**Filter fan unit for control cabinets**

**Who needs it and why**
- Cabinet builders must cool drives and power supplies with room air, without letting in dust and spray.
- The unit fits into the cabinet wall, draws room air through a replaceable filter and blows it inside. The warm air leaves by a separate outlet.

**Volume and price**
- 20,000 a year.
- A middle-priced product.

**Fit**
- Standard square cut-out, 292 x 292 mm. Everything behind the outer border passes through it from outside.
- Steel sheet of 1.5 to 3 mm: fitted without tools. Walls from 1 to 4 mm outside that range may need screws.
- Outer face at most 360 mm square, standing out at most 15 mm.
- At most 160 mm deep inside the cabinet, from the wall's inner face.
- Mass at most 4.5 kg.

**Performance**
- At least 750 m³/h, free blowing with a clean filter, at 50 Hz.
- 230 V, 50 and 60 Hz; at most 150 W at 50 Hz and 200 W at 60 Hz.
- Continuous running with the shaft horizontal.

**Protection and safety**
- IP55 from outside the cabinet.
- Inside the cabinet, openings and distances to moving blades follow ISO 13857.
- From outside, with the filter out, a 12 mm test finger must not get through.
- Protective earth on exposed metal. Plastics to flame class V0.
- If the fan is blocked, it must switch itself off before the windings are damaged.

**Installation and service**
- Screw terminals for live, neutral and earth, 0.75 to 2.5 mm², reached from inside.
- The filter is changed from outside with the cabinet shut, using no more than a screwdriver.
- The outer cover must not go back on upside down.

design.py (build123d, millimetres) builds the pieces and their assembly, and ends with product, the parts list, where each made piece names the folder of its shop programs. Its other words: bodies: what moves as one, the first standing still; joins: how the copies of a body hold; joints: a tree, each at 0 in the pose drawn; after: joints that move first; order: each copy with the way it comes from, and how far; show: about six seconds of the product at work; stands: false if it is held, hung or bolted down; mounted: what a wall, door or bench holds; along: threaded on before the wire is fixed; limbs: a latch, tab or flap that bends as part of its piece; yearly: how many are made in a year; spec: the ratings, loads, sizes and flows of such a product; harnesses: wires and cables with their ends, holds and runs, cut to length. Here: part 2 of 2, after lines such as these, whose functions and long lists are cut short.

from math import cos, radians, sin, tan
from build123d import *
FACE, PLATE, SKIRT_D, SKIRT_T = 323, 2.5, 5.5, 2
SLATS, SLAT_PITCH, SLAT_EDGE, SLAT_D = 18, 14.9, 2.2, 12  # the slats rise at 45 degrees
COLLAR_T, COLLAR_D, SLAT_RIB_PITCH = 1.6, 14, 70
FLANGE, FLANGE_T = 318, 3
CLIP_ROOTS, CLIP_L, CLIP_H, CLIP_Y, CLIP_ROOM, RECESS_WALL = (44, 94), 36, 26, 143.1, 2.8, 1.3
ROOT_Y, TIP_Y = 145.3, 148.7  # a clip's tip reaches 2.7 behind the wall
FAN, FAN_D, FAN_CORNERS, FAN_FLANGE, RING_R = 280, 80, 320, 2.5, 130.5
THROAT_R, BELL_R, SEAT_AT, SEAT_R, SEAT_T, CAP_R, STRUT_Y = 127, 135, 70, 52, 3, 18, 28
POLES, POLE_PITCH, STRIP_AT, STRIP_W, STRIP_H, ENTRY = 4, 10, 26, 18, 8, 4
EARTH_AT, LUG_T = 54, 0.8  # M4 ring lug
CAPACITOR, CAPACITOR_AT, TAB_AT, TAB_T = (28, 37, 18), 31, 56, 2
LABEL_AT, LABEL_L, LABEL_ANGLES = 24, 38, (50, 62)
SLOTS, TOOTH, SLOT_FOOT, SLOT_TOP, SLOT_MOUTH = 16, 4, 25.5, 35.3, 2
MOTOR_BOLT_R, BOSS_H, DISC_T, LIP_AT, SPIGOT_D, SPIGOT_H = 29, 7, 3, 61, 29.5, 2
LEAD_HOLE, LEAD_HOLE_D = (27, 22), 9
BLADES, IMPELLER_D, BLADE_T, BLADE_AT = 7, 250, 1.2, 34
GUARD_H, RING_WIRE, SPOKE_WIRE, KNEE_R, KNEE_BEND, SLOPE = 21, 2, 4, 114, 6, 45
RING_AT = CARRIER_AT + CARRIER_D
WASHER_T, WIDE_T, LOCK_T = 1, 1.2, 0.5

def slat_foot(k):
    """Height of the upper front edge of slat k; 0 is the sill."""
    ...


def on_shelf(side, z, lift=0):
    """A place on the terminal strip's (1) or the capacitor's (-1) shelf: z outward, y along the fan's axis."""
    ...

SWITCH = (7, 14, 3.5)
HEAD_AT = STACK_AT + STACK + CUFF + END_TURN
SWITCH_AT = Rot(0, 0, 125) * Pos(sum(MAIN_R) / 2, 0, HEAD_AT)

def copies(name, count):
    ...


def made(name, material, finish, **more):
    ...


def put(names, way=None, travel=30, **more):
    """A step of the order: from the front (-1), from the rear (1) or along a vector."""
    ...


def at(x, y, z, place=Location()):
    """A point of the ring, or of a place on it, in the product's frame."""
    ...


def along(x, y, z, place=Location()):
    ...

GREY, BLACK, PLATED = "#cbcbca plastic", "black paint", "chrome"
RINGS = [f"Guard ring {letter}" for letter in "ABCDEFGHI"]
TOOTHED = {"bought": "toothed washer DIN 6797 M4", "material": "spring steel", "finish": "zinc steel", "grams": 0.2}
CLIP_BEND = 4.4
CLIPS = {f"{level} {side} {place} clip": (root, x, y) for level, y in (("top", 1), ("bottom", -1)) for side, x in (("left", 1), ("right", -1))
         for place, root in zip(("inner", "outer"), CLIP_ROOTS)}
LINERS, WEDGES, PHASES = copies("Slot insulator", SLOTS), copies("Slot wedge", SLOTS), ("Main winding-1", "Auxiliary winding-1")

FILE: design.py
BLADE_SET, WIRES = copies("Blade", BLADES), copies("Guard leg", 4) + copies("Guard spoke", 4)
STRIP, CAN, EARTH = on_shelf(1, STRIP_AT), on_shelf(-1, CAPACITOR_AT), on_shelf(1, EARTH_AT)
STRIP_OUT, CAPACITOR_OUT, REARWARD = along(0, 0, 1, STRIP), along(0, 0, 1, CAN), [1, 0, 0]
CABLE_Y, CABLE_Z = STRUT_Y - 5, SEAT_AT + 6.5


def terminals(*names):
    """Poles of the strip on the fan's side; the supply's L, N and PE come in opposite."""
    pins = {name: at(ENTRY - STRIP_W / 2, (k - (POLES - 1) / 2) * POLE_PITCH, STRIP_H / 2, STRIP) for k, name in enumerate(("L", "N", "Z", "PE")) if name in names}
    middle = [sum(v) / len(pins) for v in zip(*pins.values())]
    return {"on": "Terminal strip-1", "by": "ferrule", "at": middle, "out": along(-1, 0, 0, STRIP), "pins": pins}


def wing(name, root, x, y):
    """A clip of the frame: the edge of the cut-out bends it in about its root."""
    xs, ys = sorted((x * (root - CLIP_L - 0.5), x * (root - 1))), sorted((y * (CLIP_Y - 0.5), y * (TIP_Y + 0.5)))
    box = [[xs[0], ys[0], FLANGE_T + 1], [xs[1], ys[1], FLANGE_T + CLIP_H + 1]]
    pivot = [PLATE + FLANGE_T + CLIP_H / 2, x * root, FACE / 2 + y * (CLIP_Y + ROOT_Y) / 2]
    return {"name": name, "of": "Frame-1", "box": box, "at": pivot, "axis": [x * y, 0, 0], "range": [0, CLIP_BEND]}


product = {
    "name": "Cabinet filter fan",
    "yearly": 20000,
    "pieces": {
        **made("Grille", "PC-ABS V0", GREY),
        **made("Frame", "PC-ABS V0", GREY),
        **made("Carrier", "PC-ABS V0", GREY),
        **made("Filter mat", "felt", "white felt"),  # open polyester filter fleece, class G2, 150 g/m2, about 60 Pa at 3.5 m/s
        **made("Gasket", "foam", "black foam"),  # soft polyurethane, 14 kPa at a quarter's squeeze, foamed in place
        **made("Wall ring", "aluminium A380", "aluminium"),
        **made("Stator flange", "aluminium A380", "aluminium"),
        **made("Stator core", "electrical steel M400-50A", "steel"),
        **made("Slot insulator", "polyester film", "white plastic", flexible=True),  # here and in the next line a class F laminate
        **made("Slot wedge", "polyester film", "white plastic", flexible=True),
        **made("Phase separator", "insulation winding", "#e6dcb4 plastic", flexible=True),  # aramid paper
        **made("Main winding", "copper winding", "copper"),
        **made("Auxiliary winding", "copper winding", "copper"),
        **made("Rotor core", "electrical steel M400-50A", "steel"),
        **made("Rotor cage", "aluminium A380", "aluminium"),
        **made("Rotor cup", "steel DC01", BLACK),
        **made("Rotor hub", "structural steel S355", BLACK),
        **made("Blade", "steel DC01", BLACK),
        **made("Shaft", "steel C45", "steel"),
        **made("Guard leg", "mild steel S235", PLATED),
        **made("Guard spoke", "mild steel S235", PLATED),
        **made("Guard disc", "steel DC01", PLATED),
        **made("Notch cover", "steel DC01", PLATED),
        **{k: v for ring in RINGS for k, v in made(ring, "mild steel S235", PLATED).items()},
        "Bearing outer ring": {"bought": "BEARING 608"},
        "Bearing inner ring": {"bought": "BEARING 608"},
        "Wave washer": {"bought": "bearing preload wave spring 12 x 8.5, free length 4.3, 40 N at 2.4", "material": "spring steel", "finish": "steel", "grams": 0.3},
        "Circlip": {"bought": "DIN6799 7"},
        "Frame screw": {"bought": "TAPPING 3.5x9.5"},
        "Fan screw": {"bought": "ISO7045 M5x10"},
        "Fan washer": {"bought": "ISO7089 M5"},
        "Fan spring washer": {"bought": "DIN137 M5"},
        "Guard screw": {"bought": "ISO7045 M5x12"},
        "Guard washer": {"bought": "wide washer DIN 9021 M5", "material": "mild steel S235", "finish": "zinc steel", "grams": 1.4},
        "Guard spring washer": {"bought": "DIN137 M5"},
        "Motor screw": {"bought": "ISO7045 M4x10"},
        "Motor washer": TOOTHED,  # they bond the motor to the earthed ring
        "Strip screw": {"bought": "ISO7045 M3x14"},
        "Strip washer": {"bought": "DIN137 M3"},
        "Earth screw": {"bought": "ISO7045 M4x8"},
        "Capacitor screw": {"bought": "ISO7045 M4x8"},
        "Capacitor washer": {"bought": "DIN137 M4"},
        "Earth washer": TOOTHED,
        "Grommet": {"bought": "grommet 6 x 9 x 3", "material": "rubber EPDM", "finish": "black rubber", "grams": 0.3},
        "Thermal switch": {"bought": "bimetal thermal cut-out 150 C 250 V 2.5 A, sleeved", "finish": "white plastic", "grams": 1},
        "Terminal strip": {"bought": "terminal strip 4-pole 2.5 mm2 450 V 24 A", "material": "PA6", "finish": "white plastic", "grams": 12},
        "Capacitor": {"bought": "motor run capacitor 4 uF 450 V, safety class S2, with fixing tab and leads", "finish": "black plastic", "grams": 28},
        "Rating label": {"bought": "self-adhesive rating label 38 x 27", "material": "PET", "finish": "#aab0b4 plastic", "grams": 0.2},
    },
    "bodies": {
        "housing": ["Frame-1"],
        "rotor": ["Shaft-1", "Rotor hub-1", "Rotor cup-1", "Rotor core-1", "Rotor cage-1", "Wave washer-1", "Circlip-1", *BLADE_SET, *copies("Bearing inner ring", 2)],
    },
    "joins": [
        ["Grille-1", "Frame-1", "snap"],  # it levers off to change the mat
        ["Gasket-1", "Frame-1", "glue"],
        ["Rating label-1", "Wall ring-1", "glue"],
        ["Stator core-1", "Stator flange-1", "press"],
        ["Grommet-1", "Stator flange-1", "snap"],
        *[[liner, "Stator core-1", "glue"] for liner in LINERS],
        *[[wedge, liner, "glue"] for wedge, liner in zip(WEDGES, LINERS)],
        *[[PHASES[k // (SLOTS // 4) % 2], wedge, "glue"] for k, wedge in enumerate(WEDGES)],
        *[[separator, phase, "glue"] for separator in copies("Phase separator", 2) for phase in PHASES],
        ["Thermal switch-1", "Main winding-1", "glue"],
        *[[ring, "Stator flange-1", "press"] for ring in copies("Bearing outer ring", 2)],
        ["Circlip-1", "Shaft-1", "snap"],
        ["Shaft-1", "Rotor hub-1", "press"],
        ["Rotor cage-1", "Rotor core-1", "overmould"],
        ["Rotor core-1", "Rotor cup-1", "press"],
        *[[piece, "Rotor cup-1", "weld"] for piece in ("Rotor hub-1", *BLADE_SET)],  # laser welds
        *[[f"{piece}-1", wire, "weld"] for piece in (*RINGS, "Guard disc") for wire in WIRES],  # resistance welds; each ring is also butt-welded shut
    ],
    "joints": [{"name": "fan", "type": "hinge", "on": "housing", "moves": "rotor", "at": at(0, 0, SEAT_AT / 2), "axis": [-1, 0, 0]}],
    "limbs": [wing(name, *place) for name, place in CLIPS.items()],
    "order": [
        {"group": "stator", "steps": [
            put("Stator core-1"), put(LINERS, -1, 40), put("Main winding-1", in_place="wound"), put("Phase separator-1", -1), put("Phase separator-2", 1),
            put("Auxiliary winding-1", in_place="wound"), put(WEDGES, in_place="threaded"), put("Thermal switch-1", 1)]},
        {"group": "cage", "steps": [put("Rotor core-1"), put("Rotor cage-1", 1)]},
        {"group": "rotor", "steps": [
            put("Rotor cup-1"), put("Rotor hub-1", 1, 80), put(BLADE_SET, 1, 60), put("@cage", 1, 75), put("Shaft-1", 1, 80)]},
        {"group": "motor", "steps": [
            put("Stator flange-1"), put("Grommet-1", 1),
            put(["Bearing outer ring-1", "Bearing inner ring-1"], -1), put(["Bearing outer ring-2", "Bearing inner ring-2"], 1),
            put("@stator", -1, 60), put("@rotor", -1, 80), put("Wave washer-1", 1), put("Circlip-1", along(-1, 0, 0), 15)]},
        {"group": "guard", "steps": [put("Guard disc-1"), put(WIRES, -1), put([f"{ring}-1" for ring in RINGS], 1)]},
        {"group": "tray", "steps": [put("Frame-1"), put("Gasket-1", 1, 40)]},
        put("Wall ring-1"), put("@motor", -1, 90), put(copies("Motor washer", 4), 1), put(copies("Motor screw", 4), 1),
        put("Terminal strip-1", STRIP_OUT), put(copies("Strip washer", 2), STRIP_OUT), put(copies("Strip screw", 2), STRIP_OUT),
        put("Capacitor-1", CAPACITOR_OUT), put("Capacitor washer-1", CAPACITOR_OUT), put("Capacitor screw-1", CAPACITOR_OUT),
        put("Earth washer-1", STRIP_OUT), put("Earth screw-1", STRIP_OUT),
        put("Rating label-1", along(1, 0, 0, Rot(0, 0, sum(LABEL_ANGLES) / 2))),
        put("@guard", 1), put("Notch cover-1", 1), put(copies("Guard washer", 3), 1), put(copies("Guard spring washer", 4), 1), put(copies("Guard screw", 4), 1),
        put("Carrier-1", -1), put(copies("Fan washer", 4), -1), put(copies("Fan spring washer", 4), -1), put(copies("Fan screw", 4), -1),
        put("@tray", -1), put(copies("Frame screw", 8), -1, 45),
        put("Filter mat-1", -1, 40), put("Grille-1", -1, 40),
    ],
    "harnesses": [{
        "name": "Motor leads", "after": "Strip screw-1",
        "ends": {
            "main": {"on": "Main winding-1", "by": "solder", "at": at(21, 9, HEAD_AT), "out": along(1, 2, 2), "row": along(2, -1, 0), "pitch": 2.5,
                     "after": "Thermal switch-1"},
            "aux": {"on": "Auxiliary winding-1", "by": "solder", "at": at(29, 12, HEAD_AT), "out": along(0, 1, 1), "row": along(1, 0, 0), "pitch": 2.5,
                    "after": "Thermal switch-1"},
            "cutout": {"on": "Thermal switch-1", "by": "lead", "at": at(0, -SWITCH[1] / 2, SWITCH[2] / 2, SWITCH_AT), "out": along(0, -1, 0, SWITCH_AT),
                       "row": along(1, 0, 0, SWITCH_AT), "pitch": 2.5},
            "strip": terminals("L", "N", "Z"),
        },
        "holds": {
            "motor": {"at": at(*LEAD_HOLE, SEAT_AT - DISC_T), "along": REARWARD},
            "inner": {"tie": "Wall ring-1", "at": at(65, CABLE_Y, CABLE_Z), "along": along(1, 0, 0)},
            "outer": {"tie": "Wall ring-1", "at": at(105, CABLE_Y, CABLE_Z), "along": along(1, 0, 0)},
        },
        "runs": [
            ["main", 16, "motor"], ["aux", 12, "motor"], ["cutout", 37, at(8, 20, HEAD_AT + 2.5), "motor"],
            {"via": ["motor", 43, at(38, LEAD_HOLE[1] - 1, CABLE_Z), "inner", 41, "outer", 108, at(132, 19, CABLE_Z), at(138, 14, 64), at(138, 10, 36), "strip"],
             "cover": "sleeve"},
        ],
        "wires": [  # amps at 60 Hz, where they are highest
            ["L", "strip.L", "cutout.1", "AWG20 PTFE black", 0.8],
            ["U1", "cutout.2", "main.1", "AWG20 PTFE white", 0.8],
            ["U1", "main.1", "aux.1", "AWG20 PTFE white", 0.39],
            ["N", "main.2", "strip.N", "AWG20 PTFE blue", 0.51],
            ["Z", "aux.2", "strip.Z", "AWG20 PTFE brown", 0.39],
        ],
    }, {
        "name": "Capacitor leads", "after": "Capacitor screw-1",
        "ends": {
            "capacitor": {"on": "Capacitor-1", "by": "lead", "at": at(CAPACITOR[0] / 2, 0, CAPACITOR[2] / 2, CAN), "out": along(1, 0, 0, CAN), "row": REARWARD, "pitch": 4},
            "strip": terminals("N", "Z"),
        },
        "runs": [{"via": ["capacitor", 80, at(143, 0, STRIP_AT), "strip"], "cover": "sleeve"}],
        "wires": [["N", "capacitor.1", "strip.N", "0.5 mm2 blue", 0.39], ["Z", "capacitor.2", "strip.Z", "0.5 mm2 brown", 0.39]],
    }, {
        "name": "Earth lead", "after": "Earth screw-1",
        "ends": {
            "stud": {"on": "Earth screw-1", "by": "ring M4", "at": at(0, 0, LOCK_T, EARTH), "out": along(-1, 0, 0, EARTH), "row": STRIP_OUT},
            "strip": terminals("PE"),
        },
        "runs": [["stud", 26, "strip"]],
        "wires": [["PE", "strip.PE", "stud.1", "0.75 mm2 green-yellow"]],
    }],
    "show": [
        {"move": dict.fromkeys(CLIPS, CLIP_BEND), "seconds": 0.7}, {"move": dict.fromkeys(CLIPS, 0), "seconds": 0.3},
        {"move": {"fan": 180}, "seconds": 1.5}, {"move": {"fan": 1800}, "seconds": 4.5, "steady": True},
    ],
    "stands": False,
    "mounted": ["Frame-1"],
    "spec": {  # at 50 Hz; IP55 holds from outside the cabinet only
        "size": [RING_AT + FAN_D + GUARD_H, FACE, FACE], "volts": 230, "hz": 50, "amps": 0.6, "watts": 135, "ip": 55,
        "mates": [["Frame-1", "cutout 292"]],
        "flows": [{"of": "air", "in": [2, SLAT_RIB_PITCH / 2, FACE / 2 + slat_foot(SLATS // 2) + SLAT_PITCH / 2], "out": at(60, -60, FAN_D)}],
    },
}
